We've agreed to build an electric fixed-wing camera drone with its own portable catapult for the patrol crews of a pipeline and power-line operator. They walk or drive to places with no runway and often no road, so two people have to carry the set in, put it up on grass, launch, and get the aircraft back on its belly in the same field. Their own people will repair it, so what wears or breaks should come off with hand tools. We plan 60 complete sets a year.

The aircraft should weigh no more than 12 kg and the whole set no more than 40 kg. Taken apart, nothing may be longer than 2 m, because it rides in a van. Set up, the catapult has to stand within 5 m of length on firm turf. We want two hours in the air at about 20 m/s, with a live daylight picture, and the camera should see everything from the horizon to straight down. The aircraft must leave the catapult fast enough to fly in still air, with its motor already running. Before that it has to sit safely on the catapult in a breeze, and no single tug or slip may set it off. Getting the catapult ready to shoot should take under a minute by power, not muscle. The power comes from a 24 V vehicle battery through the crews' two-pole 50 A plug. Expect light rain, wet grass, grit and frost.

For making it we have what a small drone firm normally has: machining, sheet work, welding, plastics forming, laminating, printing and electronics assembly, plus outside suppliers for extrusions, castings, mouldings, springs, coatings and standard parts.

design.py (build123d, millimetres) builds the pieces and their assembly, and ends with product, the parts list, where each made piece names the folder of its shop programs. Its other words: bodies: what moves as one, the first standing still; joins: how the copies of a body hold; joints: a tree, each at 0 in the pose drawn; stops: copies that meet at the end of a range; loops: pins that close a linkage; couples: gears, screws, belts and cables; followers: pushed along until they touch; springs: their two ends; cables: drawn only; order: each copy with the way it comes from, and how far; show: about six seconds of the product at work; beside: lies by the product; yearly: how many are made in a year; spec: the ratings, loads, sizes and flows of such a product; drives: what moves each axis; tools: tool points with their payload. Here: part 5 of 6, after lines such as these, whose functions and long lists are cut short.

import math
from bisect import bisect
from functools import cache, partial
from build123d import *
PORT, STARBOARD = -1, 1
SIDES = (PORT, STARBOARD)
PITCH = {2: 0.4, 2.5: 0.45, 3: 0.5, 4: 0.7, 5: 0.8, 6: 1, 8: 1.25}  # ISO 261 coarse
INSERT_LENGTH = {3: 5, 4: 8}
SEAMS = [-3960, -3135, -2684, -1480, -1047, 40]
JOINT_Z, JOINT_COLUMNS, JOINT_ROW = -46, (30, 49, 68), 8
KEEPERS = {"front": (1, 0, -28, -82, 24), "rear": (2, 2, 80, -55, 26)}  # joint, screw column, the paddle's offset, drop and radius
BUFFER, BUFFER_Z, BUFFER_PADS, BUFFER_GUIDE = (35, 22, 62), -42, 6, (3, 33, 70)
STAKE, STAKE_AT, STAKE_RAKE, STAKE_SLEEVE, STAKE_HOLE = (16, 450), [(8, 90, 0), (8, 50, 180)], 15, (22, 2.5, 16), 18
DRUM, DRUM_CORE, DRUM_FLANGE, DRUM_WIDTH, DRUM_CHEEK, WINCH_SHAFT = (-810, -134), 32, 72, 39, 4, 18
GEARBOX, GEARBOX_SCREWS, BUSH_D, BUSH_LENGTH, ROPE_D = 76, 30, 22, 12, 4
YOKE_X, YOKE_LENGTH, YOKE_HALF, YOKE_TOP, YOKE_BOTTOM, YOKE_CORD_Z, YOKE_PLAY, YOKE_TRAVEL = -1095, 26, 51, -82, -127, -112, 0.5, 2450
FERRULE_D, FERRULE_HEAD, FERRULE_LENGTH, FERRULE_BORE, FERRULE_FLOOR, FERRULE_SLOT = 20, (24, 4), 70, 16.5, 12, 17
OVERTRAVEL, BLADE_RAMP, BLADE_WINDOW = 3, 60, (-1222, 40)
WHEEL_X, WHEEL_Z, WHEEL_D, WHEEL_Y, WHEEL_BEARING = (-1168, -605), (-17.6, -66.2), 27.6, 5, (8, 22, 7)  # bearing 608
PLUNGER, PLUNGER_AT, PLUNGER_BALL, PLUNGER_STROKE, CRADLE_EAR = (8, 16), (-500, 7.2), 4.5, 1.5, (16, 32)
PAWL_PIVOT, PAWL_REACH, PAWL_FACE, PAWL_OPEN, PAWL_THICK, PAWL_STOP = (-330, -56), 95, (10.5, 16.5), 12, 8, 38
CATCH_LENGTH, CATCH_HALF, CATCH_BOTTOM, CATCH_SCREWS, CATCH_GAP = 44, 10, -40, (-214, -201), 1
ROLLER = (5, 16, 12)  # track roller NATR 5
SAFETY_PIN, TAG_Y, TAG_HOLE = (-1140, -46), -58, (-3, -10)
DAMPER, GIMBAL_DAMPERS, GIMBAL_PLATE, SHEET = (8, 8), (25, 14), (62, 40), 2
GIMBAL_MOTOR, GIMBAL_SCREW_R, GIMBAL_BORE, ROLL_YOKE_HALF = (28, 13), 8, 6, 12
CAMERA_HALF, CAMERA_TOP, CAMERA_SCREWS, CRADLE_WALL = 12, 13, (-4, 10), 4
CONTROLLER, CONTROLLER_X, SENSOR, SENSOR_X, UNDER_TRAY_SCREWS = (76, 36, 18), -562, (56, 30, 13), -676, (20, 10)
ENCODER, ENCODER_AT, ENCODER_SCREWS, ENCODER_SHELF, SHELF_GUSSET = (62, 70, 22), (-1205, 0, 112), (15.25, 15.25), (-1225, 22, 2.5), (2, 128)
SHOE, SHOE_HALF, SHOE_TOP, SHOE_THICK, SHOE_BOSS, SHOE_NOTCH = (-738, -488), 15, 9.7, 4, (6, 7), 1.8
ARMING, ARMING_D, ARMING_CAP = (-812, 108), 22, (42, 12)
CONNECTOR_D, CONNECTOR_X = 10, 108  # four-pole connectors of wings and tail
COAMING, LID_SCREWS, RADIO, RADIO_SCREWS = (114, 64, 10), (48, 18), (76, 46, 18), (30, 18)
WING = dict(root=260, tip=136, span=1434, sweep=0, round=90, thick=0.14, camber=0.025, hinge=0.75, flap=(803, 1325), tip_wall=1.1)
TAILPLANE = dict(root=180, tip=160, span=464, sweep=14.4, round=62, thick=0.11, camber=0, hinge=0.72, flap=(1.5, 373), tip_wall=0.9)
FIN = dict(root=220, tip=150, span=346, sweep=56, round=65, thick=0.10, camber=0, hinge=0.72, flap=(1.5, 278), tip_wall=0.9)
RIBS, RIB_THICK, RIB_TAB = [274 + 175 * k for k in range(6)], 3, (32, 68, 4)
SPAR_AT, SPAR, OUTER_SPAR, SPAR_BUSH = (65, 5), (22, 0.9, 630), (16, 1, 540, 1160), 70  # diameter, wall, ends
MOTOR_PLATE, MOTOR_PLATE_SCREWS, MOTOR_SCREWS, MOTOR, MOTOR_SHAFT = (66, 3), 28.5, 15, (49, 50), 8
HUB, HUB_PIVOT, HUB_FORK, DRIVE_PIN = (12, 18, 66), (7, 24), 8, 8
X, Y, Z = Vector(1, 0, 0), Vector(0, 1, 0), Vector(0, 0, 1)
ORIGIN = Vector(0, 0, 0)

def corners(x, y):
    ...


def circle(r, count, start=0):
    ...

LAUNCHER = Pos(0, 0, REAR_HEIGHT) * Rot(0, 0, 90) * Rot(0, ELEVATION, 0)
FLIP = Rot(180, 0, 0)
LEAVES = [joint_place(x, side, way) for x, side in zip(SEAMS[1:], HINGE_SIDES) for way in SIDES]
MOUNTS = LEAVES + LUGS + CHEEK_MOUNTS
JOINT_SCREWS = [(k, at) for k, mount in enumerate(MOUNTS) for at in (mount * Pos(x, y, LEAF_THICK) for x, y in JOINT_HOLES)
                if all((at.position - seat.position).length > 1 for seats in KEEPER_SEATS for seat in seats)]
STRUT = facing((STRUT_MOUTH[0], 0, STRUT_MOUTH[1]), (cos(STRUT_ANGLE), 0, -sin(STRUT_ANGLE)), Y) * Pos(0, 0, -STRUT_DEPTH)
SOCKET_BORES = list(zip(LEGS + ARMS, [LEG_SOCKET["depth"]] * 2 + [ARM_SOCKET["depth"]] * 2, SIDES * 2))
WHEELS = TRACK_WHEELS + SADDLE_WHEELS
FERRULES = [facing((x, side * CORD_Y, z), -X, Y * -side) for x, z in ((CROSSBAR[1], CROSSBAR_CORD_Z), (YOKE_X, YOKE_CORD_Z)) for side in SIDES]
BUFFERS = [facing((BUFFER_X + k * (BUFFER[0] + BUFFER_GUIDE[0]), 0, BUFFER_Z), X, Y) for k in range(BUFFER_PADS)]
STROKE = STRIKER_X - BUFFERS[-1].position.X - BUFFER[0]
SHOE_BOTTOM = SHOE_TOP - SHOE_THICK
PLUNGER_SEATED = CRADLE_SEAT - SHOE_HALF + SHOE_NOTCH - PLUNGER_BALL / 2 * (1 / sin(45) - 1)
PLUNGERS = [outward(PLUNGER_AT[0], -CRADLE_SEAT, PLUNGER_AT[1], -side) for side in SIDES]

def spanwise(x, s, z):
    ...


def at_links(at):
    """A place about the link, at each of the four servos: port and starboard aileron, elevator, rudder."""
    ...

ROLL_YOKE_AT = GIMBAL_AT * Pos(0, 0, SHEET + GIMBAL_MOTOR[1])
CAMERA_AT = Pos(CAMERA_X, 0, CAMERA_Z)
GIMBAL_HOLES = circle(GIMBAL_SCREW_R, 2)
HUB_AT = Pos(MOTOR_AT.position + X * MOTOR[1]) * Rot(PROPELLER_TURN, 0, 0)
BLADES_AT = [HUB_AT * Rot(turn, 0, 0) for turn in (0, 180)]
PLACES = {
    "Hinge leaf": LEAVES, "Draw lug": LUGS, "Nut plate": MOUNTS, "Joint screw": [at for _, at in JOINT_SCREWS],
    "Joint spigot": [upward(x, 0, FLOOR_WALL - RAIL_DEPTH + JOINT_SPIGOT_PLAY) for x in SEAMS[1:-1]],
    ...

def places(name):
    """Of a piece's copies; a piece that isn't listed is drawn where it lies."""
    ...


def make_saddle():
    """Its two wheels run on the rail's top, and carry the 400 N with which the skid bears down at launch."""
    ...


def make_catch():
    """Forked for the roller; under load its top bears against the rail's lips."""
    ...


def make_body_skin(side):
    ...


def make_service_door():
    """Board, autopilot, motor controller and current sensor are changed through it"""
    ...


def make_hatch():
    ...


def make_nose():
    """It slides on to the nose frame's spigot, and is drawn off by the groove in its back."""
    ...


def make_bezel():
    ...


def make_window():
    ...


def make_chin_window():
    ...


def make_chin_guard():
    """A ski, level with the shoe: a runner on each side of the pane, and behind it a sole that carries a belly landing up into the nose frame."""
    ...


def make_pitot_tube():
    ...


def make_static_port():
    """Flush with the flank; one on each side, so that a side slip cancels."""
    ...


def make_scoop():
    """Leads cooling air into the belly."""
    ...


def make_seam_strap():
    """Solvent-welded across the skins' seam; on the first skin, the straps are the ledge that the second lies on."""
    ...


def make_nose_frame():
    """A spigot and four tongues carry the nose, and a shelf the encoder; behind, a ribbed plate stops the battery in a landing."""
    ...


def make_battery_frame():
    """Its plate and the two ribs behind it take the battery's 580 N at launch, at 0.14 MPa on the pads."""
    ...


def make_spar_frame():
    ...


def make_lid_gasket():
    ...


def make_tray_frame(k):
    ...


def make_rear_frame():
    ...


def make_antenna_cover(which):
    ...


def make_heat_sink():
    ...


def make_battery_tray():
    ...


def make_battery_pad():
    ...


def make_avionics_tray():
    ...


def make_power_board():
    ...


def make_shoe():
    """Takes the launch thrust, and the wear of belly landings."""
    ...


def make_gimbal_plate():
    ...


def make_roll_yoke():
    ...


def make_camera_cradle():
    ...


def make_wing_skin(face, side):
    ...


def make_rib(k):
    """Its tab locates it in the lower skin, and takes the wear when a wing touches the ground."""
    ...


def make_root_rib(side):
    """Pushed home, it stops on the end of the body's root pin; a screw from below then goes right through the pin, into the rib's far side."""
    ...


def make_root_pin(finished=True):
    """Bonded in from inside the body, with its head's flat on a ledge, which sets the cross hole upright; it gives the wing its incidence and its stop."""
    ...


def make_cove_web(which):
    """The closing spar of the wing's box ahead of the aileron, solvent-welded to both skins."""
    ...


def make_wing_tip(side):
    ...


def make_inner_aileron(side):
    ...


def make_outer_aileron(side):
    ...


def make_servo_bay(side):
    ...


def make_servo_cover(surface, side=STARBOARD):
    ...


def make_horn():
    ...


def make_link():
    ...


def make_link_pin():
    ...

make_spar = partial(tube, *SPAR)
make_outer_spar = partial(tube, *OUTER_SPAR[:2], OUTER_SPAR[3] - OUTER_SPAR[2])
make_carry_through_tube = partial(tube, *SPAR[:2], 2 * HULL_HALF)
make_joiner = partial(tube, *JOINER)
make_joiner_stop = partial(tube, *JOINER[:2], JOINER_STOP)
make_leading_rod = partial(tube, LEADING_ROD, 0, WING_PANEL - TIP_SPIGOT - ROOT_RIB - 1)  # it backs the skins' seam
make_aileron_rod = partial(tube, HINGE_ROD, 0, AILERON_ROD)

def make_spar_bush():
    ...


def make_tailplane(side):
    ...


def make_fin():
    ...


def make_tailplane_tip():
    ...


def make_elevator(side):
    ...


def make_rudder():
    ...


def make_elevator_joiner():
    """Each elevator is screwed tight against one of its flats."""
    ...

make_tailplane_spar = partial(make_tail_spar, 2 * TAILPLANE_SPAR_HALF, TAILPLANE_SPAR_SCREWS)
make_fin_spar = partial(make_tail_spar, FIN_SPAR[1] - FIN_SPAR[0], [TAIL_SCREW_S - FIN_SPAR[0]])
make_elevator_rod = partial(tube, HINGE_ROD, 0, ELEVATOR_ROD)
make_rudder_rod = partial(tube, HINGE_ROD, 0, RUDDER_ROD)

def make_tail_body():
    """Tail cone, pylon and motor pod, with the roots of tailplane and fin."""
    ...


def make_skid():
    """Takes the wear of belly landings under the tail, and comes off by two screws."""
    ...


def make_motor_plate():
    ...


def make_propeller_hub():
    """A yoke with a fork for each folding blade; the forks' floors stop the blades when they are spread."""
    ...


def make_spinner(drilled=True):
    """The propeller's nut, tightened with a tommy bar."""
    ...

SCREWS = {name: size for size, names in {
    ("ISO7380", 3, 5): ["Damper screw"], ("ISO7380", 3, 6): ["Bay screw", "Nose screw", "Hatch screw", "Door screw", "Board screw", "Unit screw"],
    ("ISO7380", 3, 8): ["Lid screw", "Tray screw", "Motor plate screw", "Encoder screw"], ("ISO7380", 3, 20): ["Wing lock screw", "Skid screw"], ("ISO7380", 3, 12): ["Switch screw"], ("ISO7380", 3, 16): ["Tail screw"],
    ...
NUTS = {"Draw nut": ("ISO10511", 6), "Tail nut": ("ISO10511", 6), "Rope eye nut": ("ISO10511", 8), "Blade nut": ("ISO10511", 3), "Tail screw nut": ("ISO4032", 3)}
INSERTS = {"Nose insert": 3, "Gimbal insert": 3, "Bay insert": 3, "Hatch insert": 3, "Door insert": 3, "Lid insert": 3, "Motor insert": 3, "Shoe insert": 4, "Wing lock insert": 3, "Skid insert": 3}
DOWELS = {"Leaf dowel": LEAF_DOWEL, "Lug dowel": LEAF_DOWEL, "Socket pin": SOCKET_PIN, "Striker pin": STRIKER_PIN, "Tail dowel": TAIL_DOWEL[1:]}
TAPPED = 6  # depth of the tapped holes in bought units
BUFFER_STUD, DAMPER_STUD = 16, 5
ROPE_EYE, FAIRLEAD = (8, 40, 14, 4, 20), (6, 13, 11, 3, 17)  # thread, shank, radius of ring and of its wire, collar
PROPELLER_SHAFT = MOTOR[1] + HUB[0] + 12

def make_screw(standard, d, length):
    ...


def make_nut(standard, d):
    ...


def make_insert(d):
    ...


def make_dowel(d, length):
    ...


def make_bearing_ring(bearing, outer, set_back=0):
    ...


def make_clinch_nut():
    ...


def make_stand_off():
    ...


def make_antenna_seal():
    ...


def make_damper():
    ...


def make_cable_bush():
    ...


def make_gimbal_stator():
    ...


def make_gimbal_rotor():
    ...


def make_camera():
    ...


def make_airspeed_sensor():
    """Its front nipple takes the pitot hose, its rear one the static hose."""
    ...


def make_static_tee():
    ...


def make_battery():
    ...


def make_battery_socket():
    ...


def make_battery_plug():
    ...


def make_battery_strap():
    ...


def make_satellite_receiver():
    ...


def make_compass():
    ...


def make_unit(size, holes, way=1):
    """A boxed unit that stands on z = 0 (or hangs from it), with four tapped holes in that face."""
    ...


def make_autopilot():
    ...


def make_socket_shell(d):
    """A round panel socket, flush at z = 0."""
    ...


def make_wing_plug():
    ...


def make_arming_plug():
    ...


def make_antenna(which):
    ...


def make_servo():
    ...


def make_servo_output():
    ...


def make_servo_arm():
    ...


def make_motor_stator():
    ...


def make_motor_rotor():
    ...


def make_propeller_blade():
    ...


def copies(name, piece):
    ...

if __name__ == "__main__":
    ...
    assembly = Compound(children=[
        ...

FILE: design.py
        *copies("Lip screw", make_screw(*SCREWS["Lip screw"])),  # Lip screw
        *copies("Saddle", make_saddle()),  # Saddle
        *copies("Saddle screw", make_screw(*SCREWS["Saddle screw"])),  # Saddle screw
        *copies("Catch", make_catch()),  # Catch
        *copies("Catch screw", make_screw(*SCREWS["Catch screw"])),  # Catch screw
        *copies("Roller", make_bearing_ring(ROLLER, True, 0.5)),  # Roller
        *copies("Roller race", make_bearing_ring(ROLLER, False)),  # Roller race
        *copies("Roller pin", make_dowel(ROLLER[0], 2 * CATCH_HALF)),  # Roller pin
        *copies("Port body skin", make_body_skin(PORT)),  # Port body skin
        *copies("Starboard body skin", make_body_skin(STARBOARD)),  # Starboard body skin
        *copies("Seam strap", make_seam_strap()),  # Seam strap
        *copies("Hatch", make_hatch()),  # Hatch
        *copies("Hatch screw", make_screw(*SCREWS["Hatch screw"])),  # Hatch screw
        *copies("Hatch insert", make_insert(INSERTS["Hatch insert"])),  # Hatch insert
        *copies("Nose", make_nose()),  # Nose
        *copies("Nose screw", make_screw(*SCREWS["Nose screw"])),  # Nose screw
        *copies("Nose insert", make_insert(INSERTS["Nose insert"])),  # Nose insert
        *copies("Bezel", make_bezel()),  # Bezel
        *copies("Window", make_window()),  # Window
        *copies("Chin window", make_chin_window()),  # Chin window
        *copies("Chin guard", make_chin_guard()),  # Chin guard
        *copies("Pitot tube", make_pitot_tube()),  # Pitot tube
        *copies("Static port", make_static_port()),  # Static port
        *copies("Static tee", make_static_tee()),  # Static tee
        *copies("Scoop", make_scoop()),  # Scoop
        *copies("Nose frame", make_nose_frame()),  # Nose frame
        *copies("Battery frame", make_battery_frame()),  # Battery frame
        *copies("Spar frame", make_spar_frame()),  # Spar frame
        *copies("Tray frame 1", make_tray_frame(0)),  # Tray frame 1
        *copies("Tray frame 2", make_tray_frame(1)),  # Tray frame 2
        *copies("Tray frame 3", make_tray_frame(2)),  # Tray frame 3
        *copies("Rear frame", make_rear_frame()),  # Rear frame
        *copies("Gimbal insert", make_insert(INSERTS["Gimbal insert"])),  # Gimbal insert
        *copies("Damper", make_damper()),  # Damper
        *copies("Damper screw", make_screw(*SCREWS["Damper screw"])),  # Damper screw
        *copies("Gimbal plate", make_gimbal_plate()),  # Gimbal plate
        *copies("Cable bush", make_cable_bush()),  # Cable bush
        *copies("Gimbal stator", make_gimbal_stator()),  # Gimbal stator
        *copies("Gimbal rotor", make_gimbal_rotor()),  # Gimbal rotor
        *copies("Gimbal screw", make_screw(*SCREWS["Gimbal screw"])),  # Gimbal screw
        *copies("Roll yoke", make_roll_yoke()),  # Roll yoke
        *copies("Camera cradle", make_camera_cradle()),  # Camera cradle
        *copies("Camera", make_camera()),  # Camera
        *copies("Airspeed sensor", make_airspeed_sensor()),  # Airspeed sensor
        *copies("Battery tray", make_battery_tray()),  # Battery tray
        *copies("Bay screw", make_screw(*SCREWS["Bay screw"])),  # Bay screw
        *copies("Bay insert", make_insert(INSERTS["Bay insert"])),  # Bay insert
        *copies("Battery", make_battery()),  # Battery
        *copies("Battery socket", make_battery_socket()),  # Battery socket
        *copies("Battery plug", make_battery_plug()),  # Battery plug
        *copies("Battery strap", make_battery_strap()),  # Battery strap
        *copies("Battery pad", make_battery_pad()),  # Battery pad
        *copies("Satellite receiver", make_satellite_receiver()),  # Satellite receiver
        *copies("Compass", make_compass()),  # Compass
        *copies("Video encoder", make_unit(ENCODER, ENCODER_SCREWS, -1)),  # Video encoder
        *copies("Encoder screw", make_screw(*SCREWS["Encoder screw"])),  # Encoder screw
        *copies("Carry-through tube", make_carry_through_tube()),  # Carry-through tube
        *copies("Joiner", make_joiner()),  # Joiner
        *copies("Wing socket", make_socket_shell(CONNECTOR_D)),  # Wing socket
        *copies("Arming socket", make_socket_shell(ARMING_D)),  # Arming socket
        *copies("Arming plug", make_arming_plug()),  # Arming plug
        *copies("Antenna seal", make_antenna_seal()),  # Antenna seal
        *copies("Front antenna", make_antenna("front")),  # Front antenna
        *copies("Rear antenna", make_antenna("rear")),  # Rear antenna
        *copies("Antenna screw", make_screw(*SCREWS["Antenna screw"])),  # Antenna screw
        *copies("Front antenna cover", make_antenna_cover("front")),  # Front antenna cover
        *copies("Rear antenna cover", make_antenna_cover("rear")),  # Rear antenna cover
        *copies("Antenna cover screw", make_screw(*SCREWS["Antenna cover screw"])),  # Antenna cover screw
        *copies("Heat sink", make_heat_sink()),  # Heat sink
        *copies("Lid gasket", make_lid_gasket()),  # Lid gasket
        *copies("Radio", make_unit(RADIO, RADIO_SCREWS, -1)),  # Radio
        *copies("Lid insert", make_insert(INSERTS["Lid insert"])),  # Lid insert
        *copies("Lid screw", make_screw(*SCREWS["Lid screw"])),  # Lid screw
        *copies("Avionics tray", make_avionics_tray()),  # Avionics tray
        *copies("Tray screw", make_screw(*SCREWS["Tray screw"])),  # Tray screw
        *copies("Tray nut", make_clinch_nut()),  # Tray nut
        *copies("Stand-off", make_stand_off()),  # Stand-off
        *copies("Power board", make_power_board()),  # Power board
        *copies("Board screw", make_screw(*SCREWS["Board screw"])),  # Board screw
        *copies("Autopilot", make_autopilot()),  # Autopilot
        *copies("Motor controller", make_unit(CONTROLLER, UNDER_TRAY_SCREWS)),  # Motor controller
        *copies("Current sensor", make_unit(SENSOR, UNDER_TRAY_SCREWS)),  # Current sensor
        *copies("Unit screw", make_screw(*SCREWS["Unit screw"])),  # Unit screw
        *copies("Service door", make_service_door()),  # Service door
        *copies("Door screw", make_screw(*SCREWS["Door screw"])),  # Door screw
        *copies("Door insert", make_insert(INSERTS["Door insert"])),  # Door insert
        *copies("Shoe", make_shoe()),  # Shoe
        *copies("Shoe screw", make_screw(*SCREWS["Shoe screw"])),  # Shoe screw
        *copies("Shoe insert", make_insert(INSERTS["Shoe insert"])),  # Shoe insert
        *copies("Port upper skin", make_wing_skin(1, PORT)),  # Port upper skin
        *copies("Port lower skin", make_wing_skin(-1, PORT)),  # Port lower skin
        *copies("Port root rib", make_root_rib(PORT)),  # Port root rib
        *copies("Port wing tip", make_wing_tip(PORT)),  # Port wing tip
        *copies("Port inner aileron", make_inner_aileron(PORT)),  # Port inner aileron
        *copies("Port outer aileron", make_outer_aileron(PORT)),  # Port outer aileron
        *copies("Port servo bay", make_servo_bay(PORT)),  # Port servo bay
        *copies("Port servo cover", make_servo_cover(WING, PORT)),  # Port servo cover
        *copies("Starboard upper skin", make_wing_skin(1, STARBOARD)),  # Starboard upper skin
        *copies("Starboard lower skin", make_wing_skin(-1, STARBOARD)),  # Starboard lower skin
        *copies("Starboard root rib", make_root_rib(STARBOARD)),  # Starboard root rib
        *copies("Starboard wing tip", make_wing_tip(STARBOARD)),  # Starboard wing tip
        *copies("Starboard inner aileron", make_inner_aileron(STARBOARD)),  # Starboard inner aileron
        *copies("Starboard outer aileron", make_outer_aileron(STARBOARD)),  # Starboard outer aileron
        *copies("Starboard servo bay", make_servo_bay(STARBOARD)),  # Starboard servo bay
        *copies("Starboard servo cover", make_servo_cover(WING, STARBOARD)),  # Starboard servo cover
        *copies("Rib 1", make_rib(0)),  # Rib 1
        *copies("Rib 2", make_rib(1)),  # Rib 2
        *copies("Rib 3", make_rib(2)),  # Rib 3
        *copies("Rib 4", make_rib(3)),  # Rib 4
        *copies("Rib 5", make_rib(4)),  # Rib 5
        *copies("Rib 6", make_rib(5)),  # Rib 6
        *copies("Spar", make_spar()),  # Spar
        *copies("Outer spar", make_outer_spar()),  # Outer spar
        *copies("Spar bush", make_spar_bush()),  # Spar bush
        *copies("Joiner stop", make_joiner_stop()),  # Joiner stop
        *copies("Leading rod", make_leading_rod()),  # Leading rod
        *copies("Inner cove web", make_cove_web("inner")),  # Inner cove web
        *copies("Outer cove web", make_cove_web("outer")),  # Outer cove web
        *copies("Root pin", make_root_pin()),  # Root pin
        *copies("Wing lock insert", make_insert(INSERTS["Wing lock insert"])),  # Wing lock insert
        *copies("Wing lock screw", make_screw(*SCREWS["Wing lock screw"])),  # Wing lock screw
        *copies("Wing plug", make_wing_plug()),  # Wing plug
        *copies("Aileron rod", make_aileron_rod()),  # Aileron rod
        *copies("Servo", make_servo()),  # Servo
        *copies("Servo output", make_servo_output()),  # Servo output
        *copies("Servo screw", make_screw(*SCREWS["Servo screw"])),  # Servo screw
        *copies("Servo cover screw", make_screw(*SCREWS["Servo cover screw"])),  # Servo cover screw
        *copies("Servo arm", make_servo_arm()),  # Servo arm
        *copies("Arm centre screw", make_screw(*SCREWS["Arm centre screw"])),  # Arm centre screw
        *copies("Horn", make_horn()),  # Horn
        *copies("Link", make_link()),  # Link
        *copies("Link pin", make_link_pin()),  # Link pin
        *copies("Tail body", make_tail_body()),  # Tail body
        *copies("Skid", make_skid()),  # Skid
        *copies("Skid screw", make_screw(*SCREWS["Skid screw"])),  # Skid screw
        *copies("Skid insert", make_insert(INSERTS["Skid insert"])),  # Skid insert
        *copies("Tailplane spar", make_tailplane_spar()),  # Tailplane spar
        *copies("Fin spar", make_fin_spar()),  # Fin spar
        *copies("Port tailplane", make_tailplane(PORT)),  # Port tailplane
        *copies("Starboard tailplane", make_tailplane(STARBOARD)),  # Starboard tailplane
        *copies("Tailplane tip", make_tailplane_tip()),  # Tailplane tip
        *copies("Port elevator", make_elevator(PORT)),  # Port elevator
        *copies("Starboard elevator", make_elevator(STARBOARD)),  # Starboard elevator
        *copies("Elevator servo cover", make_servo_cover(TAILPLANE)),  # Elevator servo cover
        *copies("Fin", make_fin()),  # Fin
        *copies("Rudder", make_rudder()),  # Rudder
        *copies("Rudder servo cover", make_servo_cover(FIN)),  # Rudder servo cover
        *copies("Tail dowel", make_dowel(*DOWELS["Tail dowel"])),  # Tail dowel
        *copies("Tail plug", make_wing_plug()),  # Tail plug
        *copies("Tail socket", make_socket_shell(CONNECTOR_D)),  # Tail socket
        *copies("Tail screw", make_screw(*SCREWS["Tail screw"])),  # Tail screw
        *copies("Tail screw nut", make_nut(*NUTS["Tail screw nut"])),  # Tail screw nut
        *copies("Elevator joiner", make_elevator_joiner()),  # Elevator joiner
        *copies("Elevator screw", make_screw(*SCREWS["Elevator screw"])),  # Elevator screw
        *copies("Elevator rod", make_elevator_rod()),  # Elevator rod
        *copies("Rudder rod", make_rudder_rod()),  # Rudder rod
        *copies("Motor plate", make_motor_plate()),  # Motor plate
        *copies("Motor plate screw", make_screw(*SCREWS["Motor plate screw"])),  # Motor plate screw
        *copies("Motor insert", make_insert(INSERTS["Motor insert"])),  # Motor insert
        *copies("Motor stator", make_motor_stator()),  # Motor stator
        *copies("Motor rotor", make_motor_rotor()),  # Motor rotor
        *copies("Motor screw", make_screw(*SCREWS["Motor screw"])),  # Motor screw
        *copies("Propeller hub", make_propeller_hub()),  # Propeller hub
        *copies("Propeller blade", make_propeller_blade()),  # Propeller blade
        *copies("Blade screw", make_screw(*SCREWS["Blade screw"])),  # Blade screw
        *copies("Blade nut", make_nut(*NUTS["Blade nut"])),  # Blade nut
        *copies("Spinner", make_spinner()),  # Spinner
    ])


# ---------------------------------------------------------------- pieces

ALLOY, SHEET_ALLOY, EXTRUDED, SPAR_ALLOY = "aluminium 6061-T6", "aluminium 5052-H32", "aluminium 6063-T6", "aluminium 7075-T6"
STAINLESS, HARDENED, NYLON, ACETAL = "stainless steel 303", "stainless steel 420", "PA12", "acetal (POM)"
WELDABLE, FLAKE = "structural steel S355", "black zinc flake"
BLACK, WHITE, RAW, BARE, STEEL = "black anodised", "white paint", "white plastic", "aluminium", "stainless steel"
WINCH = "right-angle gear motor 24 V 250 W, 55 N m at 30 rpm, with holding brake and two-way geared limit switch"
BALL_PLUNGER = "stainless spring plunger M8 x 16 with 4.5 mm ball and thread locking, 1.5 mm stroke, 36 to 60 N"
TRACK_ROLLER = "sealed needle track roller NATR 5, 5 x 16 x 12"
GIMBAL_DRIVE = "hollow-shaft gimbal motor 28 x 13, 12 V, with encoder"

SERVO = "wing servo 10 mm, 7.4 V, 1 N m, steel gears"
PANEL_PLUG, PANEL_SOCKET = (f"keyed four-pole panel {half} 10 mm, 5 A" for half in ("plug", "socket"))
PROPELLER_DRIVE = "brushless outrunner motor 49 x 50, 6S, 380 rpm/V, 1.5 kW"


def made(folder, material, finish, **more):
    return {"folder": folder, "material": material, "finish": finish, **more}


def bought(name, finish, grams, material=None, threads=None):
    return {"bought": name, "finish": finish, "grams": grams, **({"material": material} if material else {}), **({"threads": threads} if threads else {})}


def standard(name, **more):
    if name in SCREWS:
        kind, d, length = SCREWS[name]
        return {"bought": f"{kind} {'' if kind == 'TAPPING' else 'M'}{d}x{length}", **more}
    if name in NUTS:
        return {"bought": "{} M{}".format(*NUTS[name])}
    if name in INSERTS:
        return {"bought": f"INSERT M{INSERTS[name]}x{INSERT_LENGTH[INSERTS[name]]}"}
    return {"bought": "ISO2338 {}x{}".format(*DOWELS[name])}


def thread(d, start, way, length, male=False):
    return {"male": male, "d": d, "pitch": PITCH[d], "from": list(Vector(start)), "to": list(Vector(start) + way * length)}


def unit_threads(holes, way):
    return [thread(3, (*p, 0), way, TAPPED) for p in corners(*holes)]


LAUNCHER_PIECES = {
    "Rail 1": made("rail_1", EXTRUDED, BLACK),
    "Rail 2": made("rail_2", EXTRUDED, BLACK),
    "Rail 3": made("rail_3", EXTRUDED, BLACK),
    "Rail 4": made("rail_4", EXTRUDED, BLACK),
    "Rail 5": made("rail_5", EXTRUDED, BLACK),
    "Hinge leaf": made("hinge_leaf", ALLOY, BLACK),
    "Draw lug": made("draw_lug", ALLOY, BLACK),
    "Nut plate": made("nut_plate", "stainless steel 304", STEEL),
    "Joint spigot": made("joint_spigot", "stainless steel 304", STEEL),
    "Leaf dowel": standard("Leaf dowel"),
    "Lug dowel": standard("Lug dowel"),
    "Joint screw": standard("Joint screw", finish=STEEL),
    "Clevis pin": made("clevis_pin", STAINLESS, STEEL),
    "Pin clip": bought("push-on retaining clip with finger tab, for an 8 mm pin with a 6 mm groove", STEEL, 1.5, "stainless spring steel 301"),
    "Draw bolt": standard("Draw bolt"),
    "Draw nut": standard("Draw nut"),
    "Keeper spacer": made("keeper_spacer", ALLOY, BLACK),
    "Keeper screw": standard("Keeper screw"),
    "Front cord keeper": made("front_cord_keeper", ALLOY, BLACK),
    "Rear cord keeper": made("rear_cord_keeper", ALLOY, BLACK),
    "Head block": made("head_block", ALLOY, BLACK),
    "Head plate": made("head_plate", SHEET_ALLOY, BLACK),
    "Head plate screw": standard("Head plate screw"),
    "Head axle": made("head_axle", STAINLESS, STEEL),
    "Pulley": made("pulley", ALLOY, BLACK),
    "Pulley outer ring": {"bought": "BEARING 6201"},  # 2RS, against rain and grit
    "Pulley inner ring": {"bought": "BEARING 6201"},
    "Pulley spacer": made("pulley_spacer", ALLOY, BLACK),
    "Cord guard": made("cord_guard", SHEET_ALLOY, BLACK),
    "Guard post": made("guard_post", ALLOY, BLACK),
    "Guard screw": standard("Guard screw", finish=STEEL),
    "Axle screw": standard("Axle screw", finish=STEEL),
    "Buffer": bought("cellular polyurethane buffer 22 x 62 x 35, M8 stud", "black rubber", 40, "rubber", [thread(8, ORIGIN, -Z, BUFFER_STUD, True)]),
    "Buffer pad": bought("cellular polyurethane pad 22 x 62 x 35", "black rubber", 28, "rubber"),
    "Buffer guide": made("buffer_guide", NYLON, "black plastic"),
    "Leg socket": made("leg_socket", ALLOY, BLACK),
    "Leg screw": standard("Leg screw"),
    "Leg": made("leg", ALLOY, BLACK),
    "Arm socket": made("arm_socket", ALLOY, BLACK),
    "Arm screw": standard("Arm screw"),
    "Wing arm": made("wing_arm", ALLOY, BLACK),
    "Arm pad": bought("round-end rubber ferrule for 22 mm tube", "black rubber", 40, "rubber EPDM"),
    "Rear leg": made("rear_leg", WELDABLE, FLAKE),
    "Foot": made("foot", ALLOY, BLACK),
    "Rear foot": made("rear_foot", WELDABLE, FLAKE),
    "Stake sleeve": made("stake_sleeve", WELDABLE, FLAKE),
    "Ground stake": bought("forged ground stake 16 x 450", "blackened steel", 64, "alloy steel 42CrMo4"),  # the grams of what is drawn; 680 more are in the ground
    "Socket pin": standard("Socket pin"),
    "Socket bolt": standard("Socket bolt"),
    "Tail block": made("tail_block", ALLOY, BLACK),
    "Tail cheek": made("tail_cheek", SHEET_ALLOY, BLACK),
    "Tail bolt": standard("Tail bolt", finish=STEEL),
    "Tail nut": standard("Tail nut"),
    "Port cheek": made("port_cheek", ALLOY, BLACK),
    "Starboard cheek": made("starboard_cheek", ALLOY, BLACK),
    "Winch motor": bought(WINCH, "black paint", 2600),
    "Winch shaft": bought(WINCH, "steel", 195, "steel C45"),
    "Winch screw": standard("Winch screw"),
    "Winch bush": bought("sintered bronze bush 18 x 22 x 12", "bronze", 10, "sintered bronze"),
    "Drum": made("drum", ALLOY, BLACK),
    "Drum key": bought("parallel key DIN 6885 A 6 x 6 x 28", "steel", 8, "steel C45"),
    "Drum screw": {"bought": "ISO4026 M5x6"},
    "Rope screw": standard("Rope screw"),
    "Cord yoke": made("cord_yoke", ACETAL, "black plastic"),
    "Cord ferrule": made("cord_ferrule", SHEET_ALLOY, BLACK, set=True),
    "Ferrule clip": bought("retaining ring DIN 471 20 x 1.2", "blackened steel", 1.3, "spring steel"),
    "Yoke magnet": bought("neodymium magnet 8 x 4", "nickel", 1.5),
    "Rope eye": bought("grade 8 eye bolt M8 x 40, rated 4 kN", "zinc steel", 58, "alloy steel 42CrMo4", [thread(8, ORIGIN, -Z, ROPE_EYE[1], True)]),
    "Rope eye washer": {"bought": "ISO7089 M8"},
    "Rope eye nut": standard("Rope eye nut"),
    "Yoke stop": standard("Yoke stop"),
    "Limit switch": bought("flat sealed reed switch 24 V 1 A, normally closed, opens 12 mm from its magnet", "black plastic", 10),
    "Switch screw": standard("Switch screw"),
    "Fairlead": bought("eye bolt M6 x 13", "blackened steel", 24, "steel C45", [thread(6, ORIGIN, -Z, FAIRLEAD[1], True)]),
    "Pawl": made("pawl", HARDENED, STEEL),
    "Latch pin": bought("hardened dowel pin ISO 8734 8 x 40", STEEL, 16, HARDENED),
    "Pawl spacer": made("pawl_spacer", ACETAL, "black plastic"),
    "Pawl spring": made("pawl_spring", "stainless steel 304", STEEL),
    "Spring post": standard("Spring post"),
    "Safety pin": bought("hardened ball-lock pin 8 x 40 with button handle", STEEL, 55, HARDENED),
    "Tag": made("tag", "fabric", "#a81810 fabric"),
    "Pendant": bought("winch pendant 24 V 30 A with reversing relays, fuse and stop button", "dark grey plastic", 260),
    "Supply plug": bought("two-pole battery plug 50 A", "grey plastic", 45),
    "Carriage blade": made("carriage_blade", ALLOY, BLACK),
    "Wheel axle": made("wheel_axle", STAINLESS, STEEL),
    "Saddle axle": made("saddle_axle", STAINLESS, STEEL),
    "Axle washer": made("axle_washer", STAINLESS, STEEL),
    "Wheel": made("wheel", ACETAL, "black plastic"),
    "Saddle wheel": made("saddle_wheel", ACETAL, "black plastic"),
    "Wheel outer ring": {"bought": "BEARING 608"},  # 2RS, against rain and grit
    "Wheel inner ring": {"bought": "BEARING 608"},
    "Wheel clip": {"bought": "DIN6799 6"},
    "Crossbar": made("crossbar", "aluminium 7075-T6", BLACK),
    "Crossbar screw": standard("Crossbar screw"),
    "Striker": made("striker", ALLOY, BLACK),
    "Striker pin": standard("Striker pin"),
    "Cradle": made("cradle", ALLOY, BLACK),
    "Cradle screw": standard("Cradle screw"),
    "Plunger": bought(BALL_PLUNGER, STEEL, 4, STAINLESS, [thread(PLUNGER[0], ORIGIN, -Z, PLUNGER[1], True)]),
    "Plunger ball": bought(BALL_PLUNGER, STEEL, 0.4, HARDENED),
    "Lip": made("lip", SHEET_ALLOY, BLACK),
    "Lip screw": standard("Lip screw"),
    "Saddle": made("saddle", ACETAL, "black plastic"),
    "Saddle screw": standard("Saddle screw"),
    "Catch": made("catch", "aluminium 7075-T6", BLACK),
    "Catch screw": standard("Catch screw"),
    "Roller": bought(TRACK_ROLLER, "steel", 10, "bearing steel 100Cr6"),
    "Roller race": bought(TRACK_ROLLER, "steel", 4, "bearing steel 100Cr6"),
    "Roller pin": bought("hardened dowel pin ISO 8734 5 x 20", STEEL, 3, HARDENED),
}
AIRCRAFT_PIECES = {
    "Port body skin": made("port_body_skin", "ABS", WHITE),
    "Starboard body skin": made("starboard_body_skin", "ABS", WHITE),
    "Seam strap": made("seam_strap", "ABS", RAW),
    "Hatch": made("hatch", NYLON, WHITE),
    "Hatch screw": standard("Hatch screw"),
    "Hatch insert": standard("Hatch insert"),
    "Nose": made("nose", NYLON, WHITE, inside="black paint"),
    "Nose screw": standard("Nose screw"),
    "Nose insert": standard("Nose insert"),
    "Bezel": made("bezel", ALLOY, BLACK),
    "Window": made("window", "acrylic", "clear"),
    "Chin window": made("chin_window", "acrylic", "clear"),
    "Chin guard": made("chin_guard", NYLON, "black paint"),
    "Pitot tube": made("pitot_tube", ALLOY, BLACK),
    "Static port": made("static_port", ALLOY, BARE),
    "Static tee": bought("hose tee 3 mm", RAW, 0.4, "PA6"),
    "Scoop": made("scoop", NYLON, "black paint"),
    "Nose frame": made("nose_frame", NYLON, RAW),
    "Battery frame": made("battery_frame", NYLON, RAW),
    "Spar frame": made("spar_frame", NYLON, WHITE),
    "Tray frame 1": made("tray_frame_1", NYLON, WHITE),
    "Tray frame 2": made("tray_frame_2", NYLON, RAW),
    "Tray frame 3": made("tray_frame_3", NYLON, RAW),
    "Rear frame": made("rear_frame", NYLON, WHITE),
    "Gimbal insert": standard("Gimbal insert"),
    "Damper": bought("rubber bobbin 8 x 8, M3 male and female", "black rubber", 1.5, "rubber NR", [thread(3, ORIGIN, -Z, DAMPER_STUD, True), thread(3, Z * DAMPER[1], -Z, 4)]),
    "Damper screw": standard("Damper screw"),
    "Gimbal plate": made("gimbal_plate", SHEET_ALLOY, BLACK),
    "Cable bush": bought("push-in cable bush for a 7 mm hole", "black plastic", 0.1, "PA6"),
    "Gimbal stator": bought(GIMBAL_DRIVE, "black paint", 22, threads=[thread(2.5, (*p, 0), Z, 4) for p in GIMBAL_HOLES]),
    "Gimbal rotor": bought(GIMBAL_DRIVE, "black paint", 18, threads=[thread(2.5, (*p, GIMBAL_MOTOR[1]), -Z, 4) for p in GIMBAL_HOLES]),
    "Gimbal screw": standard("Gimbal screw"),
    "Roll yoke": made("roll_yoke", SHEET_ALLOY, BLACK),
    "Camera cradle": made("camera_cradle", NYLON, "black paint"),
    "Camera": bought("daylight camera module 1080p, 5 V 2 W, with inertial sensor", "black plastic", 45, threads=[thread(2.5, (x, 0, CAMERA_TOP), -Z, 4) for x in CAMERA_SCREWS]),
    "Airspeed sensor": bought("air data sensor 5 V, I2C, with differential pressure cell and barometer", "black plastic", 8),
    "Battery tray": made("battery_tray", "stainless steel 304", STEEL),
    "Bay screw": standard("Bay screw"),
    "Bay insert": standard("Bay insert"),
    "Battery": bought("lithium-ion pouch pack 6S, 22.2 V 40 Ah, with protection board and thermistor", "blue plastic", 3950),
    "Battery socket": bought("keyed two-pole socket XT90, 90 A", "yellow plastic", 7),
    "Battery plug": bought("keyed two-pole plug XT90, 90 A", "yellow plastic", 7),
    "Battery strap": bought("hook-and-loop strap 20 x 500", "black fabric", 9, "fabric"),
    "Battery pad": made("battery_pad", "foam", "black rubber"),
    "Satellite receiver": bought("satellite receiver, 5 V, CAN", "black plastic", 30),
    "Compass": bought("three-axis compass module, 5 V, I2C", "black plastic", 4),
    "Video encoder": bought("video encoder with two-axis gimbal driver, 12 V 6 W", "black paint", 110, threads=unit_threads(ENCODER_SCREWS, -Z)),
    "Encoder screw": standard("Encoder screw"),
    "Carry-through tube": made("carry_through_tube", SPAR_ALLOY, BARE),
    "Joiner": made("joiner", SPAR_ALLOY, BARE),
    "Wing socket": bought(PANEL_SOCKET, "black plastic", 3),
    "Arming socket": bought("keyed two-pole anti-spark panel socket 22 mm, 90 A", "black plastic", 14),
    "Arming plug": bought("keyed shorting plug 90 A with weather cap", "white plastic", 22),
    "Antenna seal": {"bought": "ORING 60x1.5"},
    "Front antenna": bought("video link antenna 2.4 GHz, flange mount", "black plastic", 25),
    "Rear antenna": bought("command link antenna 868 MHz, flange mount", "black plastic", 16),
    "Antenna screw": standard("Antenna screw"),
    "Front antenna cover": made("front_antenna_cover", NYLON, WHITE),
    "Rear antenna cover": made("rear_antenna_cover", NYLON, WHITE),
    "Antenna cover screw": standard("Antenna cover screw"),
    "Heat sink": made("heat_sink", EXTRUDED, BLACK),
    "Lid gasket": made("lid_gasket", "foam", "black rubber"),
    "Radio": bought("data and video radio 12 V 10 W", "aluminium", 110, threads=unit_threads(RADIO_SCREWS, -Z)),
    "Lid insert": standard("Lid insert"),
    "Lid screw": standard("Lid screw"),
    "Avionics tray": made("avionics_tray", SHEET_ALLOY, BARE),
    "Tray screw": standard("Tray screw"),
    "Tray nut": {"bought": "CLINCH M3"},
    "Stand-off": {"bought": "STANDOFF M3x8"},
    "Power board": made("power_board", "FR4", "green plastic"),
    "Board screw": standard("Board screw"),
    "Autopilot": bought("autopilot with inertial sensors, 5 V 3 W", "dark grey plastic", 80),
    "Motor controller": bought("brushless motor controller 6S 80 A with brake", "aluminium", 95, threads=unit_threads(UNDER_TRAY_SCREWS, Z)),
    "Current sensor": bought("current sensor 120 A with 100 A main fuse, and a 10 A fused tap ahead of it", "black plastic", 35, threads=unit_threads(UNDER_TRAY_SCREWS, Z)),
    "Unit screw": standard("Unit screw"),
    "Service door": made("service_door", NYLON, WHITE),
    "Door screw": standard("Door screw"),
    "Door insert": standard("Door insert"),
    "Shoe": made("shoe", ALLOY, BLACK),
    "Shoe screw": standard("Shoe screw"),
    "Shoe insert": standard("Shoe insert"),
    "Port upper skin": made("port_upper_skin", "ABS", WHITE),
    "Port lower skin": made("port_lower_skin", "ABS", WHITE),
    "Port root rib": made("port_root_rib", NYLON, RAW),
    "Port wing tip": made("port_wing_tip", NYLON, WHITE),
    "Port inner aileron": made("port_inner_aileron", NYLON, WHITE),
    "Port outer aileron": made("port_outer_aileron", NYLON, WHITE),
    "Port servo bay": made("port_servo_bay", NYLON, RAW),
    "Port servo cover": made("port_servo_cover", NYLON, WHITE),
    "Starboard upper skin": made("starboard_upper_skin", "ABS", WHITE),
    "Starboard lower skin": made("starboard_lower_skin", "ABS", WHITE),
    "Starboard root rib": made("starboard_root_rib", NYLON, RAW),
    "Starboard wing tip": made("starboard_wing_tip", NYLON, WHITE),
    "Starboard inner aileron": made("starboard_inner_aileron", NYLON, WHITE),
    "Starboard outer aileron": made("starboard_outer_aileron", NYLON, WHITE),
    "Starboard servo bay": made("starboard_servo_bay", NYLON, RAW),
    "Starboard servo cover": made("starboard_servo_cover", NYLON, WHITE),
    "Rib 1": made("rib_1", "ABS", "black plastic"),
    "Rib 2": made("rib_2", "ABS", "black plastic"),
    "Rib 3": made("rib_3", "ABS", "black plastic"),
    "Rib 4": made("rib_4", "ABS", "black plastic"),
    "Rib 5": made("rib_5", "ABS", "black plastic"),
    "Rib 6": made("rib_6", "ABS", "black plastic"),
    "Spar": made("spar", SPAR_ALLOY, BARE),
    "Outer spar": made("outer_spar", SPAR_ALLOY, BARE),
    "Spar bush": made("spar_bush", ALLOY, BARE),
    "Joiner stop": made("joiner_stop", SPAR_ALLOY, BARE),
    "Leading rod": made("leading_rod", "ABS", RAW),
    "Inner cove web": made("inner_cove_web", "ABS", RAW),
    "Outer cove web": made("outer_cove_web", "ABS", RAW),
    "Root pin": made("root_pin", SPAR_ALLOY, BARE),
    "Wing lock insert": standard("Wing lock insert"),
    "Wing lock screw": standard("Wing lock screw"),
    "Wing plug": bought(PANEL_PLUG, "black plastic", 3),
    "Aileron rod": made("aileron_rod", STAINLESS, STEEL),
    "Servo": bought(SERVO, "black paint", 26),
    "Servo output": bought(SERVO, "steel", 2, threads=[thread(2.5, Z, Z, 5)]),
    "Servo screw": standard("Servo screw"),
    "Servo cover screw": standard("Servo cover screw"),
    "Servo arm": bought("aluminium servo arm 16 mm, 25-tooth spline", "black paint", 1.5, "aluminium 6061-T6"),
    "Arm centre screw": standard("Arm centre screw"),
    "Horn": made("horn", SHEET_ALLOY, BARE),
    "Link": made("link", SHEET_ALLOY, BARE),
    "Link pin": made("link_pin", STAINLESS, STEEL),
    "Tail body": made("tail_body", NYLON, WHITE),
    "Skid": made("skid", NYLON, WHITE),
    "Skid screw": standard("Skid screw"),
    "Skid insert": standard("Skid insert"),
    "Tailplane spar": made("tailplane_spar", SPAR_ALLOY, BARE),
    "Fin spar": made("fin_spar", SPAR_ALLOY, BARE),
    "Port tailplane": made("port_tailplane", NYLON, WHITE),
    "Starboard tailplane": made("starboard_tailplane", NYLON, WHITE),
    "Tailplane tip": made("tailplane_tip", NYLON, WHITE),
    "Port elevator": made("port_elevator", NYLON, WHITE),
    "Starboard elevator": made("starboard_elevator", NYLON, WHITE),
    "Elevator servo cover": made("elevator_servo_cover", NYLON, WHITE),
    "Fin": made("fin", NYLON, WHITE),
    "Rudder": made("rudder", NYLON, WHITE),
    "Rudder servo cover": made("rudder_servo_cover", NYLON, WHITE),
    "Tail dowel": standard("Tail dowel"),
    "Tail plug": bought(PANEL_PLUG, "black plastic", 3),
    "Tail socket": bought(PANEL_SOCKET, "black plastic", 3),
    "Tail screw": standard("Tail screw"),
    "Tail screw nut": standard("Tail screw nut"),
    "Elevator joiner": made("elevator_joiner", ALLOY, BARE),
    "Elevator screw": standard("Elevator screw"),
    "Elevator rod": made("elevator_rod", SPAR_ALLOY, BARE),
    "Rudder rod": made("rudder_rod", SPAR_ALLOY, BARE),
    "Motor plate": made("motor_plate", SHEET_ALLOY, BLACK),
    "Motor plate screw": standard("Motor plate screw"),
    "Motor insert": standard("Motor insert"),
    "Motor stator": bought(PROPELLER_DRIVE, "black paint", 215, threads=[thread(4, (*p, 0), Z, TAPPED + 1) for p in circle(MOTOR_SCREWS, 4)]),
    "Motor rotor": bought(PROPELLER_DRIVE, "black paint", 150, threads=[thread(MOTOR_SHAFT, Z * PROPELLER_SHAFT, -Z, 14, True)]),
    "Motor screw": standard("Motor screw"),
    "Propeller hub": made("propeller_hub", "aluminium 7075-T6", BARE),
    "Propeller blade": bought("folding pusher blade 16 x 10, 8 mm root", "white plastic", 24, "PA6-GF30"),
    "Blade screw": standard("Blade screw"),
    "Blade nut": standard("Blade nut"),
    "Spinner": made("spinner", ALLOY, WHITE),
}
AIRCRAFT_PIECES["Spinner"]["threads"] = [thread(MOTOR_SHAFT, ORIGIN, Z, 13)]


# ---------------------------------------------------------------- how it works

def point(p, at=Location()):
    """A point of the rail's frame, or of a place in it, on the ground's axes."""
    return [round(v, 3) for v in (LAUNCHER * at * Pos(Vector(p))).position]


def way(v, at=Location()):
    return [round(a - b, 6) for a, b in zip((LAUNCHER * at * Pos(Vector(v))).position, (LAUNCHER * at).position)]


def every(*names):
    return [f"{name}-{k + 1}" for name in names for k in range(len(places(name)))]


def some(name, ks):
    return [f"{name}-{k + 1}" for k in ks]


def share(name, k, parts):
    """The k-th of so many equal shares of a piece's copies."""
    count = len(places(name)) // parts
    return every(name)[k * count:(k + 1) * count]


def place_of(copy):
    name, number = copy.rsplit("-", 1)
    return places(name)[int(number) - 1]


def paired(first, second, how):
    return [[a, b, how] for a, b in zip(first, second)]


def onto(copy_list, host, how):
    return [[copy, host, how] for copy in copy_list]


def hinge(name, on, at, axis, **more):
    return {"name": name, "type": "hinge", "on": on, "moves": name, "at": point(ORIGIN, at), "axis": way(axis, at), **more}


def slide(name, on, at, axis, travel, **more):
    return {**hinge(name, on, at, axis, range=travel, **more), "type": "slide"}


WINGS = ("Port", "Starboard")
FLAPS = {"port aileron": (15, ["Port inner aileron-1", "Port outer aileron-1"]), "starboard aileron": (15, ["Starboard inner aileron-1", "Starboard outer aileron-1"]),
         "elevator": (15, every("Port elevator", "Starboard elevator", "Elevator joiner", "Elevator screw")), "rudder": (25, ["Rudder-1"])}
FLAP_PLACES = at_links(spanwise(0, 0, 0))
CAMERA_ROLL, CAMERA_TILT, BLADE_FOLD = [-170, 170], [-90, 20], 90
ROPE_RADIUS = (DRUM_CORE + 3 * ROPE_D) / 2  # the rope lies in three layers, of which this is the middle one
ROPE_FEED = math.radians(ROPE_RADIUS)

MOVING = {
    **{f"{name.lower()} pulley": [f"Pulley-{k + 1}", f"Pulley outer ring-{k + 1}"] for k, name in enumerate(WINGS)},
    "latch": ["Pawl-1"], "safety pin": ["Safety pin-1"], "tag": ["Tag-1"], "pawl pin": ["Safety pin-2"], **{f"stake {k}": [f"Ground stake-{k}"] for k in range(1, 5)},
    "winch": every("Drum", "Winch shaft", "Drum key", "Drum screw", "Rope screw"),
    "yoke": every("Cord yoke", "Rope eye", "Rope eye washer", "Rope eye nut", "Yoke magnet") + share("Cord ferrule", 1, 2) + share("Ferrule clip", 1, 2),
    "carriage": every("Carriage blade", "Wheel axle", "Axle washer", "Wheel inner ring", "Wheel clip", "Crossbar", "Crossbar screw", "Striker", "Striker pin", "Cradle", "Cradle screw",
                      "Plunger", "Lip", "Lip screw", "Saddle", "Saddle axle", "Saddle screw", "Catch", "Catch screw", "Roller race", "Roller pin") + share("Cord ferrule", 0, 2) + share("Ferrule clip", 0, 2),
    "roller": ["Roller-1"], **{f"plunger {k}": [f"Plunger ball-{k}"] for k in (1, 2)},
    **{f"wheel {k}": [wheel, f"Wheel outer ring-{k}"] for k, wheel in enumerate(every("Wheel", "Saddle wheel"), 1)},
    "camera roll": ["Gimbal rotor-1", "Roll yoke-1", "Cable bush-2", "Gimbal stator-2", *some("Gimbal screw", range(2, 6))],
    "camera tilt": ["Gimbal rotor-2", "Camera cradle-1", "Camera-1", *some("Gimbal screw", range(6, 10))],
    "propeller": every("Motor rotor", "Propeller hub", "Spinner", "Blade screw", "Blade nut"), "blade 1": ["Propeller blade-1"], "blade 2": ["Propeller blade-2"],
    "arming plug": ["Arming plug-1"],
}
for k, (name, (_, parts)) in enumerate(FLAPS.items()):
    MOVING[name] = [*parts, f"Horn-{k + 1}", f"Link pin-{2 * k + 2}"]
    MOVING[f"{name} servo"] = [f"Servo output-{k + 1}", f"Servo arm-{k + 1}", f"Arm centre screw-{k + 1}", f"Link pin-{2 * k + 1}"]
    MOVING[f"{name} link"] = [f"Link-{k + 1}"]
AIRFRAME = [copy for copy in every(*AIRCRAFT_PIECES) if not any(copy in parts for parts in MOVING.values())]

FRAMES = every("Nose frame", "Battery frame", "Spar frame", "Tray frame 1", "Tray frame 2", "Tray frame 3", "Rear frame", "Tail body")
JOINS = [
    *paired(every("Pin clip"), every("Clevis pin"), "snap"), *paired(every("Pulley outer ring"), every("Pulley"), "press"),
    ["Socket pin-1", "Tail block-1", "press"], *paired(every("Foot"), every("Leg"), "glue"), *onto(every("Rear leg", "Stake sleeve"), "Rear foot-1", "weld"),
    *[[dowel, f"Hinge leaf-{k // 2 + 1}", "press"] for k, dowel in enumerate(every("Leaf dowel"))], *paired(every("Lug dowel"), every("Draw lug"), "press"),
    *[[plate, f"Rail {bisect(SEAMS, (at * Pos(JOINT_COLUMNS[1], 0, 0)).position.X)}-1", "glue"] for plate, at in zip(every("Nut plate"), MOUNTS)],
    *[[spigot, f"Rail {k + 2}-1", "glue"] for k, spigot in enumerate(every("Joint spigot"))],
    *paired(every("Buffer guide"), every("Buffer", "Buffer pad"), "glue"), *paired(every("Buffer guide"), every("Buffer pad"), "glue"),
    *paired(every("Arm pad"), every("Wing arm"), "press"), ["Winch bush-1", "Port cheek-1", "press"], ["Roller pin-1", "Catch-1", "press"], *onto(every("Latch pin"), "Rail 5-1", "press"),
    *paired(every("Ferrule clip"), every("Cord ferrule"), "snap"), ["Yoke magnet-1", "Cord yoke-1", "press"],
    *onto(every("Striker pin"), "Carriage blade-1", "press"), *paired(every("Wheel outer ring"), every("Wheel", "Saddle wheel"), "press"),
    *[[clip, every("Wheel axle", "Saddle axle")[k // 2], "snap"] for k, clip in enumerate(every("Wheel clip"))],

    *[[frame, f"{name} body skin-1", "glue"] for frame in FRAMES + every("Scoop", "Seam strap") for name in WINGS], ["Port body skin-1", "Starboard body skin-1", "glue"],
    *onto(every("Bezel", "Chin window", "Chin guard", "Pitot tube"), "Nose-1", "glue"), ["Window-1", "Bezel-1", "glue"],
    *onto(every("Gimbal insert", "Nose insert") + share("Hatch insert", 0, 2), "Nose frame-1", "press"), ["Airspeed sensor-1", "Autopilot-1", "glue"],
    *onto(every("Static port", "Static tee", "Compass"), "Rear frame-1", "glue"), *[[pad, FRAMES[k // 2], "glue"] for k, pad in enumerate(every("Battery pad"))],
    *paired(every("Cable bush"), every("Gimbal plate", "Roll yoke"), "press"),
    *onto(every("Bay insert") + share("Hatch insert", 1, 2), "Battery frame-1", "press"), *onto(every("Battery strap"), "Battery tray-1", "tie"), *onto(every("Battery strap"), "Battery-1", "tie"),
    ["Battery socket-1", "Battery frame-1", "glue"], *[[insert, FRAMES[3 + k // 2], "press"] for k, insert in enumerate(every("Door insert"))],
    ["Battery plug-1", "Battery socket-1", "press"],  # its contacts grip, and it is pulled by hand
    ["Satellite receiver-1", "Hatch-1", "glue"], *onto(every("Carry-through tube", "Wing socket", "Arming socket"), "Spar frame-1", "glue"), *onto(every("Root pin"), "Tray frame 1-1", "glue"),
    *onto(every("Lid insert"), "Tray frame 1-1", "press"), ["Lid gasket-1", "Tray frame 1-1", "glue"], *paired(every("Shoe insert"), FRAMES[3:6], "press"), *onto(every("Tray nut", "Stand-off"), "Avionics tray-1", "press"),
    *onto(every("Tailplane spar", "Fin spar", "Tail dowel", "Tail socket"), "Tail body-1", "glue"), *onto(every("Motor insert", "Skid insert"), "Tail body-1", "press"),
    *paired(every("Tailplane tip"), every("Port tailplane", "Starboard tailplane"), "glue"), *paired(every("Elevator rod"), every("Tailplane tip"), "glue"), ["Rudder rod-1", "Fin-1", "glue"],
    *paired(every("Tail plug"), every("Starboard tailplane", "Fin"), "glue"),
    *paired(every("Horn"), every("Port inner aileron", "Starboard inner aileron", "Starboard elevator", "Rudder"), "glue"),
    *paired(every("Link pin")[::2], every("Servo arm"), "press"), *paired(every("Link pin")[1::2], every("Horn"), "press"),
]
for k, name in enumerate(WINGS, 1):
    root, skins, ribs = f"{name} root rib-1", [f"{name} upper skin-1", f"{name} lower skin-1"], [f"Rib {i + 1}-{k}" for i in range(len(RIBS))]
    JOINS += [[part, skin, "glue"] for part in (root, *ribs, f"Leading rod-{k}", f"Inner cove web-{k}", f"Outer cove web-{k}", f"{name} wing tip-1") for skin in skins]
    JOINS += [[rib, f"{'Spar' if s < SPAR[2] else 'Outer spar'}-{k}", "glue"] for rib, s in zip(ribs, RIBS)]
    JOINS += [*onto([f"Spar-{k}", f"Wing plug-{k}"], root, "glue"), *onto([f"Spar-{k}", f"Outer spar-{k}"], f"Spar bush-{k}", "glue"), [f"Wing lock insert-{k}", root, "press"], [f"Joiner stop-{k}", f"Spar-{k}", "glue"],
              [*skins, "glue"], [f"{name} servo bay-1", skins[1], "glue"], [f"Aileron rod-{k}", f"{name} wing tip-1", "glue"], [f"{name} inner aileron-1", f"{name} outer aileron-1", "glue"]]

JOINTS = [
    slide("safety pin", "launcher", PLACES["Safety pin"][0], Z, [0, 60], loose=True),
    hinge("tag", "safety pin", PLACES["Tag"][0] * Pos(*TAG_HOLE), Z, slack=True),
    slide("pawl pin", "launcher", PLACES["Safety pin"][1], Z, [0, 60], loose=True),
    *[slide(f"stake {k}", "launcher", at, Z, [0, STAKE[1]], loose=True) for k, at in enumerate(PLACES["Ground stake"], 1)],
    hinge("latch", "launcher", PLACES["Pawl"][0], -Z, range=[0, PAWL_OPEN]),
    hinge("winch", "launcher", PLACES["Drum"][0], -Z, range=[0, round(YOKE_TRAVEL / ROPE_FEED, 1)]),
    slide("yoke", "launcher", Pos(YOKE_X, 0, YOKE_CORD_Z), -X, [0, YOKE_TRAVEL]),
    # The cords are the load that drives the carriage, and it runs on into the buffer beyond this range
    slide("carriage", "launcher", Pos(WHEEL_X[0], 0, BUFFER_Z), -X, [-OVERTRAVEL, STROKE], after={"latch": PAWL_OPEN}, holds_by="load"),
    *[hinge(f"{name.lower()} pulley", "launcher", at, Z) for name, at in zip(WINGS, PLACES["Pulley"])],
    *[hinge(f"wheel {k + 1}", "carriage", at, Z) for k, at in enumerate(WHEELS)], hinge("roller", "carriage", PLACES["Roller"][0], Z),
    # The aircraft slides until its shoe leaves the lip, and then flies, at about 17 m/s
    slide("aircraft", "carriage", Pos(SHOE[1], 0, SHOE_BOTTOM), -X, [0, 1200], comes_out=True, holds_by=["Plunger ball-1", "Shoe-1"]),
    *[slide(f"plunger {k}", "carriage", at, Z, [round(PLUNGER_STROKE * i - PLUNGER_SEATED, 2) for i in (0, 1)]) for k, at in enumerate(PLUNGERS, 1)],
    slide("arming plug", "aircraft", PLACES["Arming plug"][0], Z, [0, 12], loose=True),
    hinge("camera roll", "aircraft", ROLL_YOKE_AT, Z, range=CAMERA_ROLL), hinge("camera tilt", "camera roll", CAMERA_AT, Y, range=CAMERA_TILT),
    hinge("propeller", "aircraft", HUB_AT, X),
    # The pivot screws squeeze the forks just enough to keep the blades as they are set; spinning spreads them, the ground folds them
    *[hinge(f"blade {k + 1}", "propeller", at * Pos(HUB_PIVOT[0], 0, HUB_PIVOT[1]), Y, range=[0, BLADE_FOLD], holds_by=[f"Propeller blade-{k + 1}", "Propeller hub-1"]) for k, at in enumerate(BLADES_AT)],
]
LOOPS = []
for (name, (throw, _)), at, servo, pins in zip(FLAPS.items(), FLAP_PLACES, PLACES["Servo output"], zip(PLACES["Link pin"][::2], PLACES["Link pin"][1::2])):
    JOINTS += [hinge(name, "aircraft", at, Z, range=[-throw, throw]), hinge(f"{name} servo", "aircraft", servo, Z), hinge(f"{name} link", f"{name} servo", pins[0], Z)]
    LOOPS += [{"between": [f"{name} link", name], "at": point(ORIGIN, pins[1]), "axis": way(Z, pins[1])}]

DRIVES = [
    {"joint": "winch", "by": ["Winch motor-1", "Winch shaft-1"], "rated": 55, "peak": 80, "speed": 180, "brake": True},
    {"joint": "propeller", "by": ["Motor stator-1", "Motor rotor-1"], "rated": 1.2, "peak": 2, "speed": 45000},
    *[{"joint": name, "by": [f"Gimbal stator-{k}", f"Gimbal rotor-{k}"], "rated": 0.03, "peak": 0.06, "speed": 120} for k, name in enumerate(("camera roll", "camera tilt"), 1)],
    *[{"joint": name, "by": [f"Servo-{k}", f"Servo output-{k}"], "rated": 0.6, "peak": 1, "speed": 400} for k, name in enumerate(FLAPS, 1)],
]


# ---------------------------------------------------------------- order of assembly

def put(copy_list, side=None, travel=60, at=Location()):
    """A step: the copies come from that side."""
    return {"put": copy_list if isinstance(copy_list, list) else [copy_list], **({"from": way(side, at), "travel": travel} if side else {})}


def led(copy_list, *moves, at=Location()):
    """A step in several straight moves, listed from the place outward."""
    return {**put(copy_list), "path": [way(move, at) for move in moves]}


def fit(copy_list, side=Z, travel=60):
    """Steps for copies that each come from a side of their own place."""
    steps = {}
    for copy in copy_list:
        steps.setdefault(tuple(round(v, 3) for v in way(side, place_of(copy))), []).append(copy)
    return [put(group, side, travel, place_of(group[0])) for group in steps.values()]


def aside(name, steps, side, travel, at=Location()):
    """A group that is built aside and then put in."""
    return [{"group": name, "steps": steps}, put("@" + name, side, travel, at)]


def mount_screws(k):
    return [f"Joint screw-{i + 1}" for i, (mount, _) in enumerate(JOINT_SCREWS) if mount == k]


def joint_half(joint, half):
    """Leaf, lug and nut plates at the rear end (0) of the section ahead of a joint, or at the front end (1) of the one behind."""
    leaf, lug = 2 * joint + half, len(LEAVES) + 2 * joint + half
    steps = [put(some("Nut plate", (leaf, lug)), X * (1 - 2 * half), 90), *fit([f"Hinge leaf-{leaf + 1}", f"Draw lug-{leaf + 1}"]),
             *fit([*share("Leaf dowel", leaf, len(LEAVES)), f"Lug dowel-{leaf + 1}"], Z, 20), *fit(mount_screws(leaf) + mount_screws(lug))]
    steps += [put(f"Joint spigot-{joint + 1}", -X)] * half
    for k, (which, (keeper_joint, *_)) in enumerate(KEEPERS.items()):
        if (keeper_joint, 1) == (joint, half):
            spacers = share("Keeper spacer", k, 2)
            steps += [*fit(spacers), put(f"{which.title()} cord keeper-1", Z, 30, place_of(spacers[0])), *fit(share("Keeper screw", k, 2))]
    return steps


def rail_section(k):
    """Builds a section and joins it to the one behind."""
    steps = [put(f"Rail {k + 1}-1"), *joint_half(k, 0), *(joint_half(k - 1, 1) if k else [])]
    return [*aside(f"section {k + 1}", steps, -X, 60), *fit([f"Clevis pin-{k + 1}"]), *fit([f"Pin clip-{k + 1}"], -X, 14), *fit([f"Draw bolt-{k + 1}", f"Draw nut-{k + 1}"])]


def hook_on(k):
    """The ends of the finished cords at the crossbar (0) or the yoke (1): sideways through the slot, then forward into the eye."""
    return [step for n in (2 * k + 1, 2 * k + 2) for step in (led(f"Cord ferrule-{n}", -Z * (FERRULE_LENGTH + 2), -X * 40, at=FERRULES[n - 1]), *fit([f"Ferrule clip-{n}"]))]


def launcher_order():
    rail_end = SEAMS[-1] - SEAMS[-2]
    steps = [put("Rail 5-1"), put("Pawl spring-1", X, 330), *fit(["Spring post-1"]), put("Pawl-1", Z, 140), put(every("Pawl spacer"), -X, rail_end),
             *fit(every("Latch pin"), -Z, 50), *fit(["Fairlead-1"]),
             put(every("Nut plate")[-2:], -X, 320), *joint_half(3, 1)]
    steps += aside("winch", [put(every("Winch motor", "Winch shaft")), put("Starboard cheek-1", -Y, 70), *fit(every("Winch screw")), *fit(["Drum key-1"], Z, 10),
                             put("Drum-1", -Y, 70), *fit(every("Drum screw", "Rope screw"), Z, 30)], Y, 80)
    steps += aside("port cheek", [put("Port cheek-1"), put("Winch bush-1", -Y, 20)], -Y, 30) + fit(mount_screws(len(MOUNTS) - 2) + mount_screws(len(MOUNTS) - 1))
    steps += rail_section(3) + [*fit(["Yoke stop-1", "Limit switch-1"]), *fit(every("Switch screw"))]
    carriage = [put("Carriage blade-1"), *fit(every("Wheel axle"), Z, 30), *aside("saddle", [put("Saddle-1"), *fit(["Saddle axle-1"])], Z, 30), *fit(every("Axle washer"), Z, 20)]
    for k, (wheel, at) in enumerate(zip(every("Wheel", "Saddle wheel"), WHEELS), 1):
        carriage += aside(f"wheel {k}", [put([f"Wheel inner ring-{k}", f"Wheel outer ring-{k}"]), put(wheel, -Z, 12, at)], Z, 20, at)
    carriage += [*fit(every("Wheel clip"), -X, 14), put("Striker-1", -X, 30), *fit(["Striker pin-1"], -Z, 30),
                 put("Crossbar-1", Z, 40), *fit(every("Crossbar screw")),
                 put("Cradle-1", Z), put("Lip-1", Z), *fit(every("Cradle screw", "Lip screw", "Saddle screw"))]
    steps += aside("carriage", carriage, -X, -SEAMS[3])
    steps += aside("catch", [put("Catch-1"), put(every("Roller", "Roller race"), -X, 20), *fit(["Roller pin-1"], -Z, 30)], X, 320) + fit(every("Catch screw"))
    weldment = aside("rear foot", [put("Rear foot-1"), *fit(["Rear leg-1"], -Z), *fit(every("Stake sleeve"))], Z, 60, STRUT)
    steps += aside("rear leg", [put("Tail block-1"), *weldment, *fit(["Socket pin-1"], -Z, 40)], X, 70) + [put("Tail cheek-1", -Y), put("Tail cheek-2", Y), *fit(every("Tail bolt", "Tail nut"), Z, 70)]
    steps += aside("yoke", [put("Cord yoke-1"), *fit(every("Yoke magnet", "Rope eye", "Rope eye washer")), *fit(["Rope eye nut-1"])], -X, YOKE_X - SEAMS[3] + 40)
    for k in (2, 1, 0):
        steps += rail_section(k)
    buffer = [put(copy, X, 30) for copy in ["Buffer-1", *(copy for pair in zip(every("Buffer guide"), every("Buffer pad")) for copy in pair)]]
    steps += [*fit(["Yoke stop-2"]), *aside("head", [put("Head block-1"), *buffer, put("Head plate-1", -X), *fit(every("Head plate screw"))], -X, BUFFERS[-1].position.X + BUFFER[0] + 10 - SEAMS[0]),
              put("Head axle-1", Y, 90)]
    for k, name in enumerate(WINGS):
        out = Y * SIDES[k]
        steps += aside(f"{name.lower()} pulley", [put(f"Pulley-{k + 1}"), put([f"Pulley inner ring-{k + 1}", f"Pulley outer ring-{k + 1}"], out, 30)], out, 40)
        steps += [put([f"Pulley spacer-{k + 1}", *share("Guard post", k, 2)], out), put(f"Cord guard-{k + 1}", out), *fit([f"Axle screw-{k + 1}", *share("Guard screw", k, 2)])]
        for n, limb, socket, tube_name, end in ((k + 1, "leg", "Leg", "Leg", "Foot"), (k + 3, "arm", "Arm", "Wing arm", "Arm pad")):
            steps += [put(f"{socket} socket-{k + 1}", out, 40), *fit(share(f"{socket} screw", k, 2), Z, 30)]
            steps += aside(f"{name.lower()} {limb}", [put(f"{tube_name}-{k + 1}"), *fit([f"{end}-{k + 1}"])], Z, 50, SOCKET_BORES[n - 1][0]) + fit([f"Socket bolt-{n}"], Z, 46)
    return steps + [*hook_on(0), *hook_on(1), *fit(every("Ground stake"), Z, STAKE[1]), *fit(every("Safety pin")), put("Tag-1", -Y), put(every("Pendant", "Supply plug"), Z)]


def servo_steps(k, cover):
    """The servo on its cover, the horn, and the link between them."""
    n, at = k + 1, at_links(FLIP)[k]
    unit = [put(cover), *aside(f"servo {n}", [put([f"Servo-{n}", f"Servo output-{n}"]), *fit([f"Servo arm-{n}"], -Z, 12), *fit([f"Arm centre screw-{n}"])], -Z, 40, at), *fit(share("Servo screw", k, 4))]
    return [*aside(f"servo cover {n}", unit, Z, 30, at), *fit(share("Servo cover screw", k, 4)), put(f"Horn-{n}", Z, 30, at), *fit([f"Link-{n}"], Z, 10), *fit(share("Link pin", k, 4), Z, 10)]
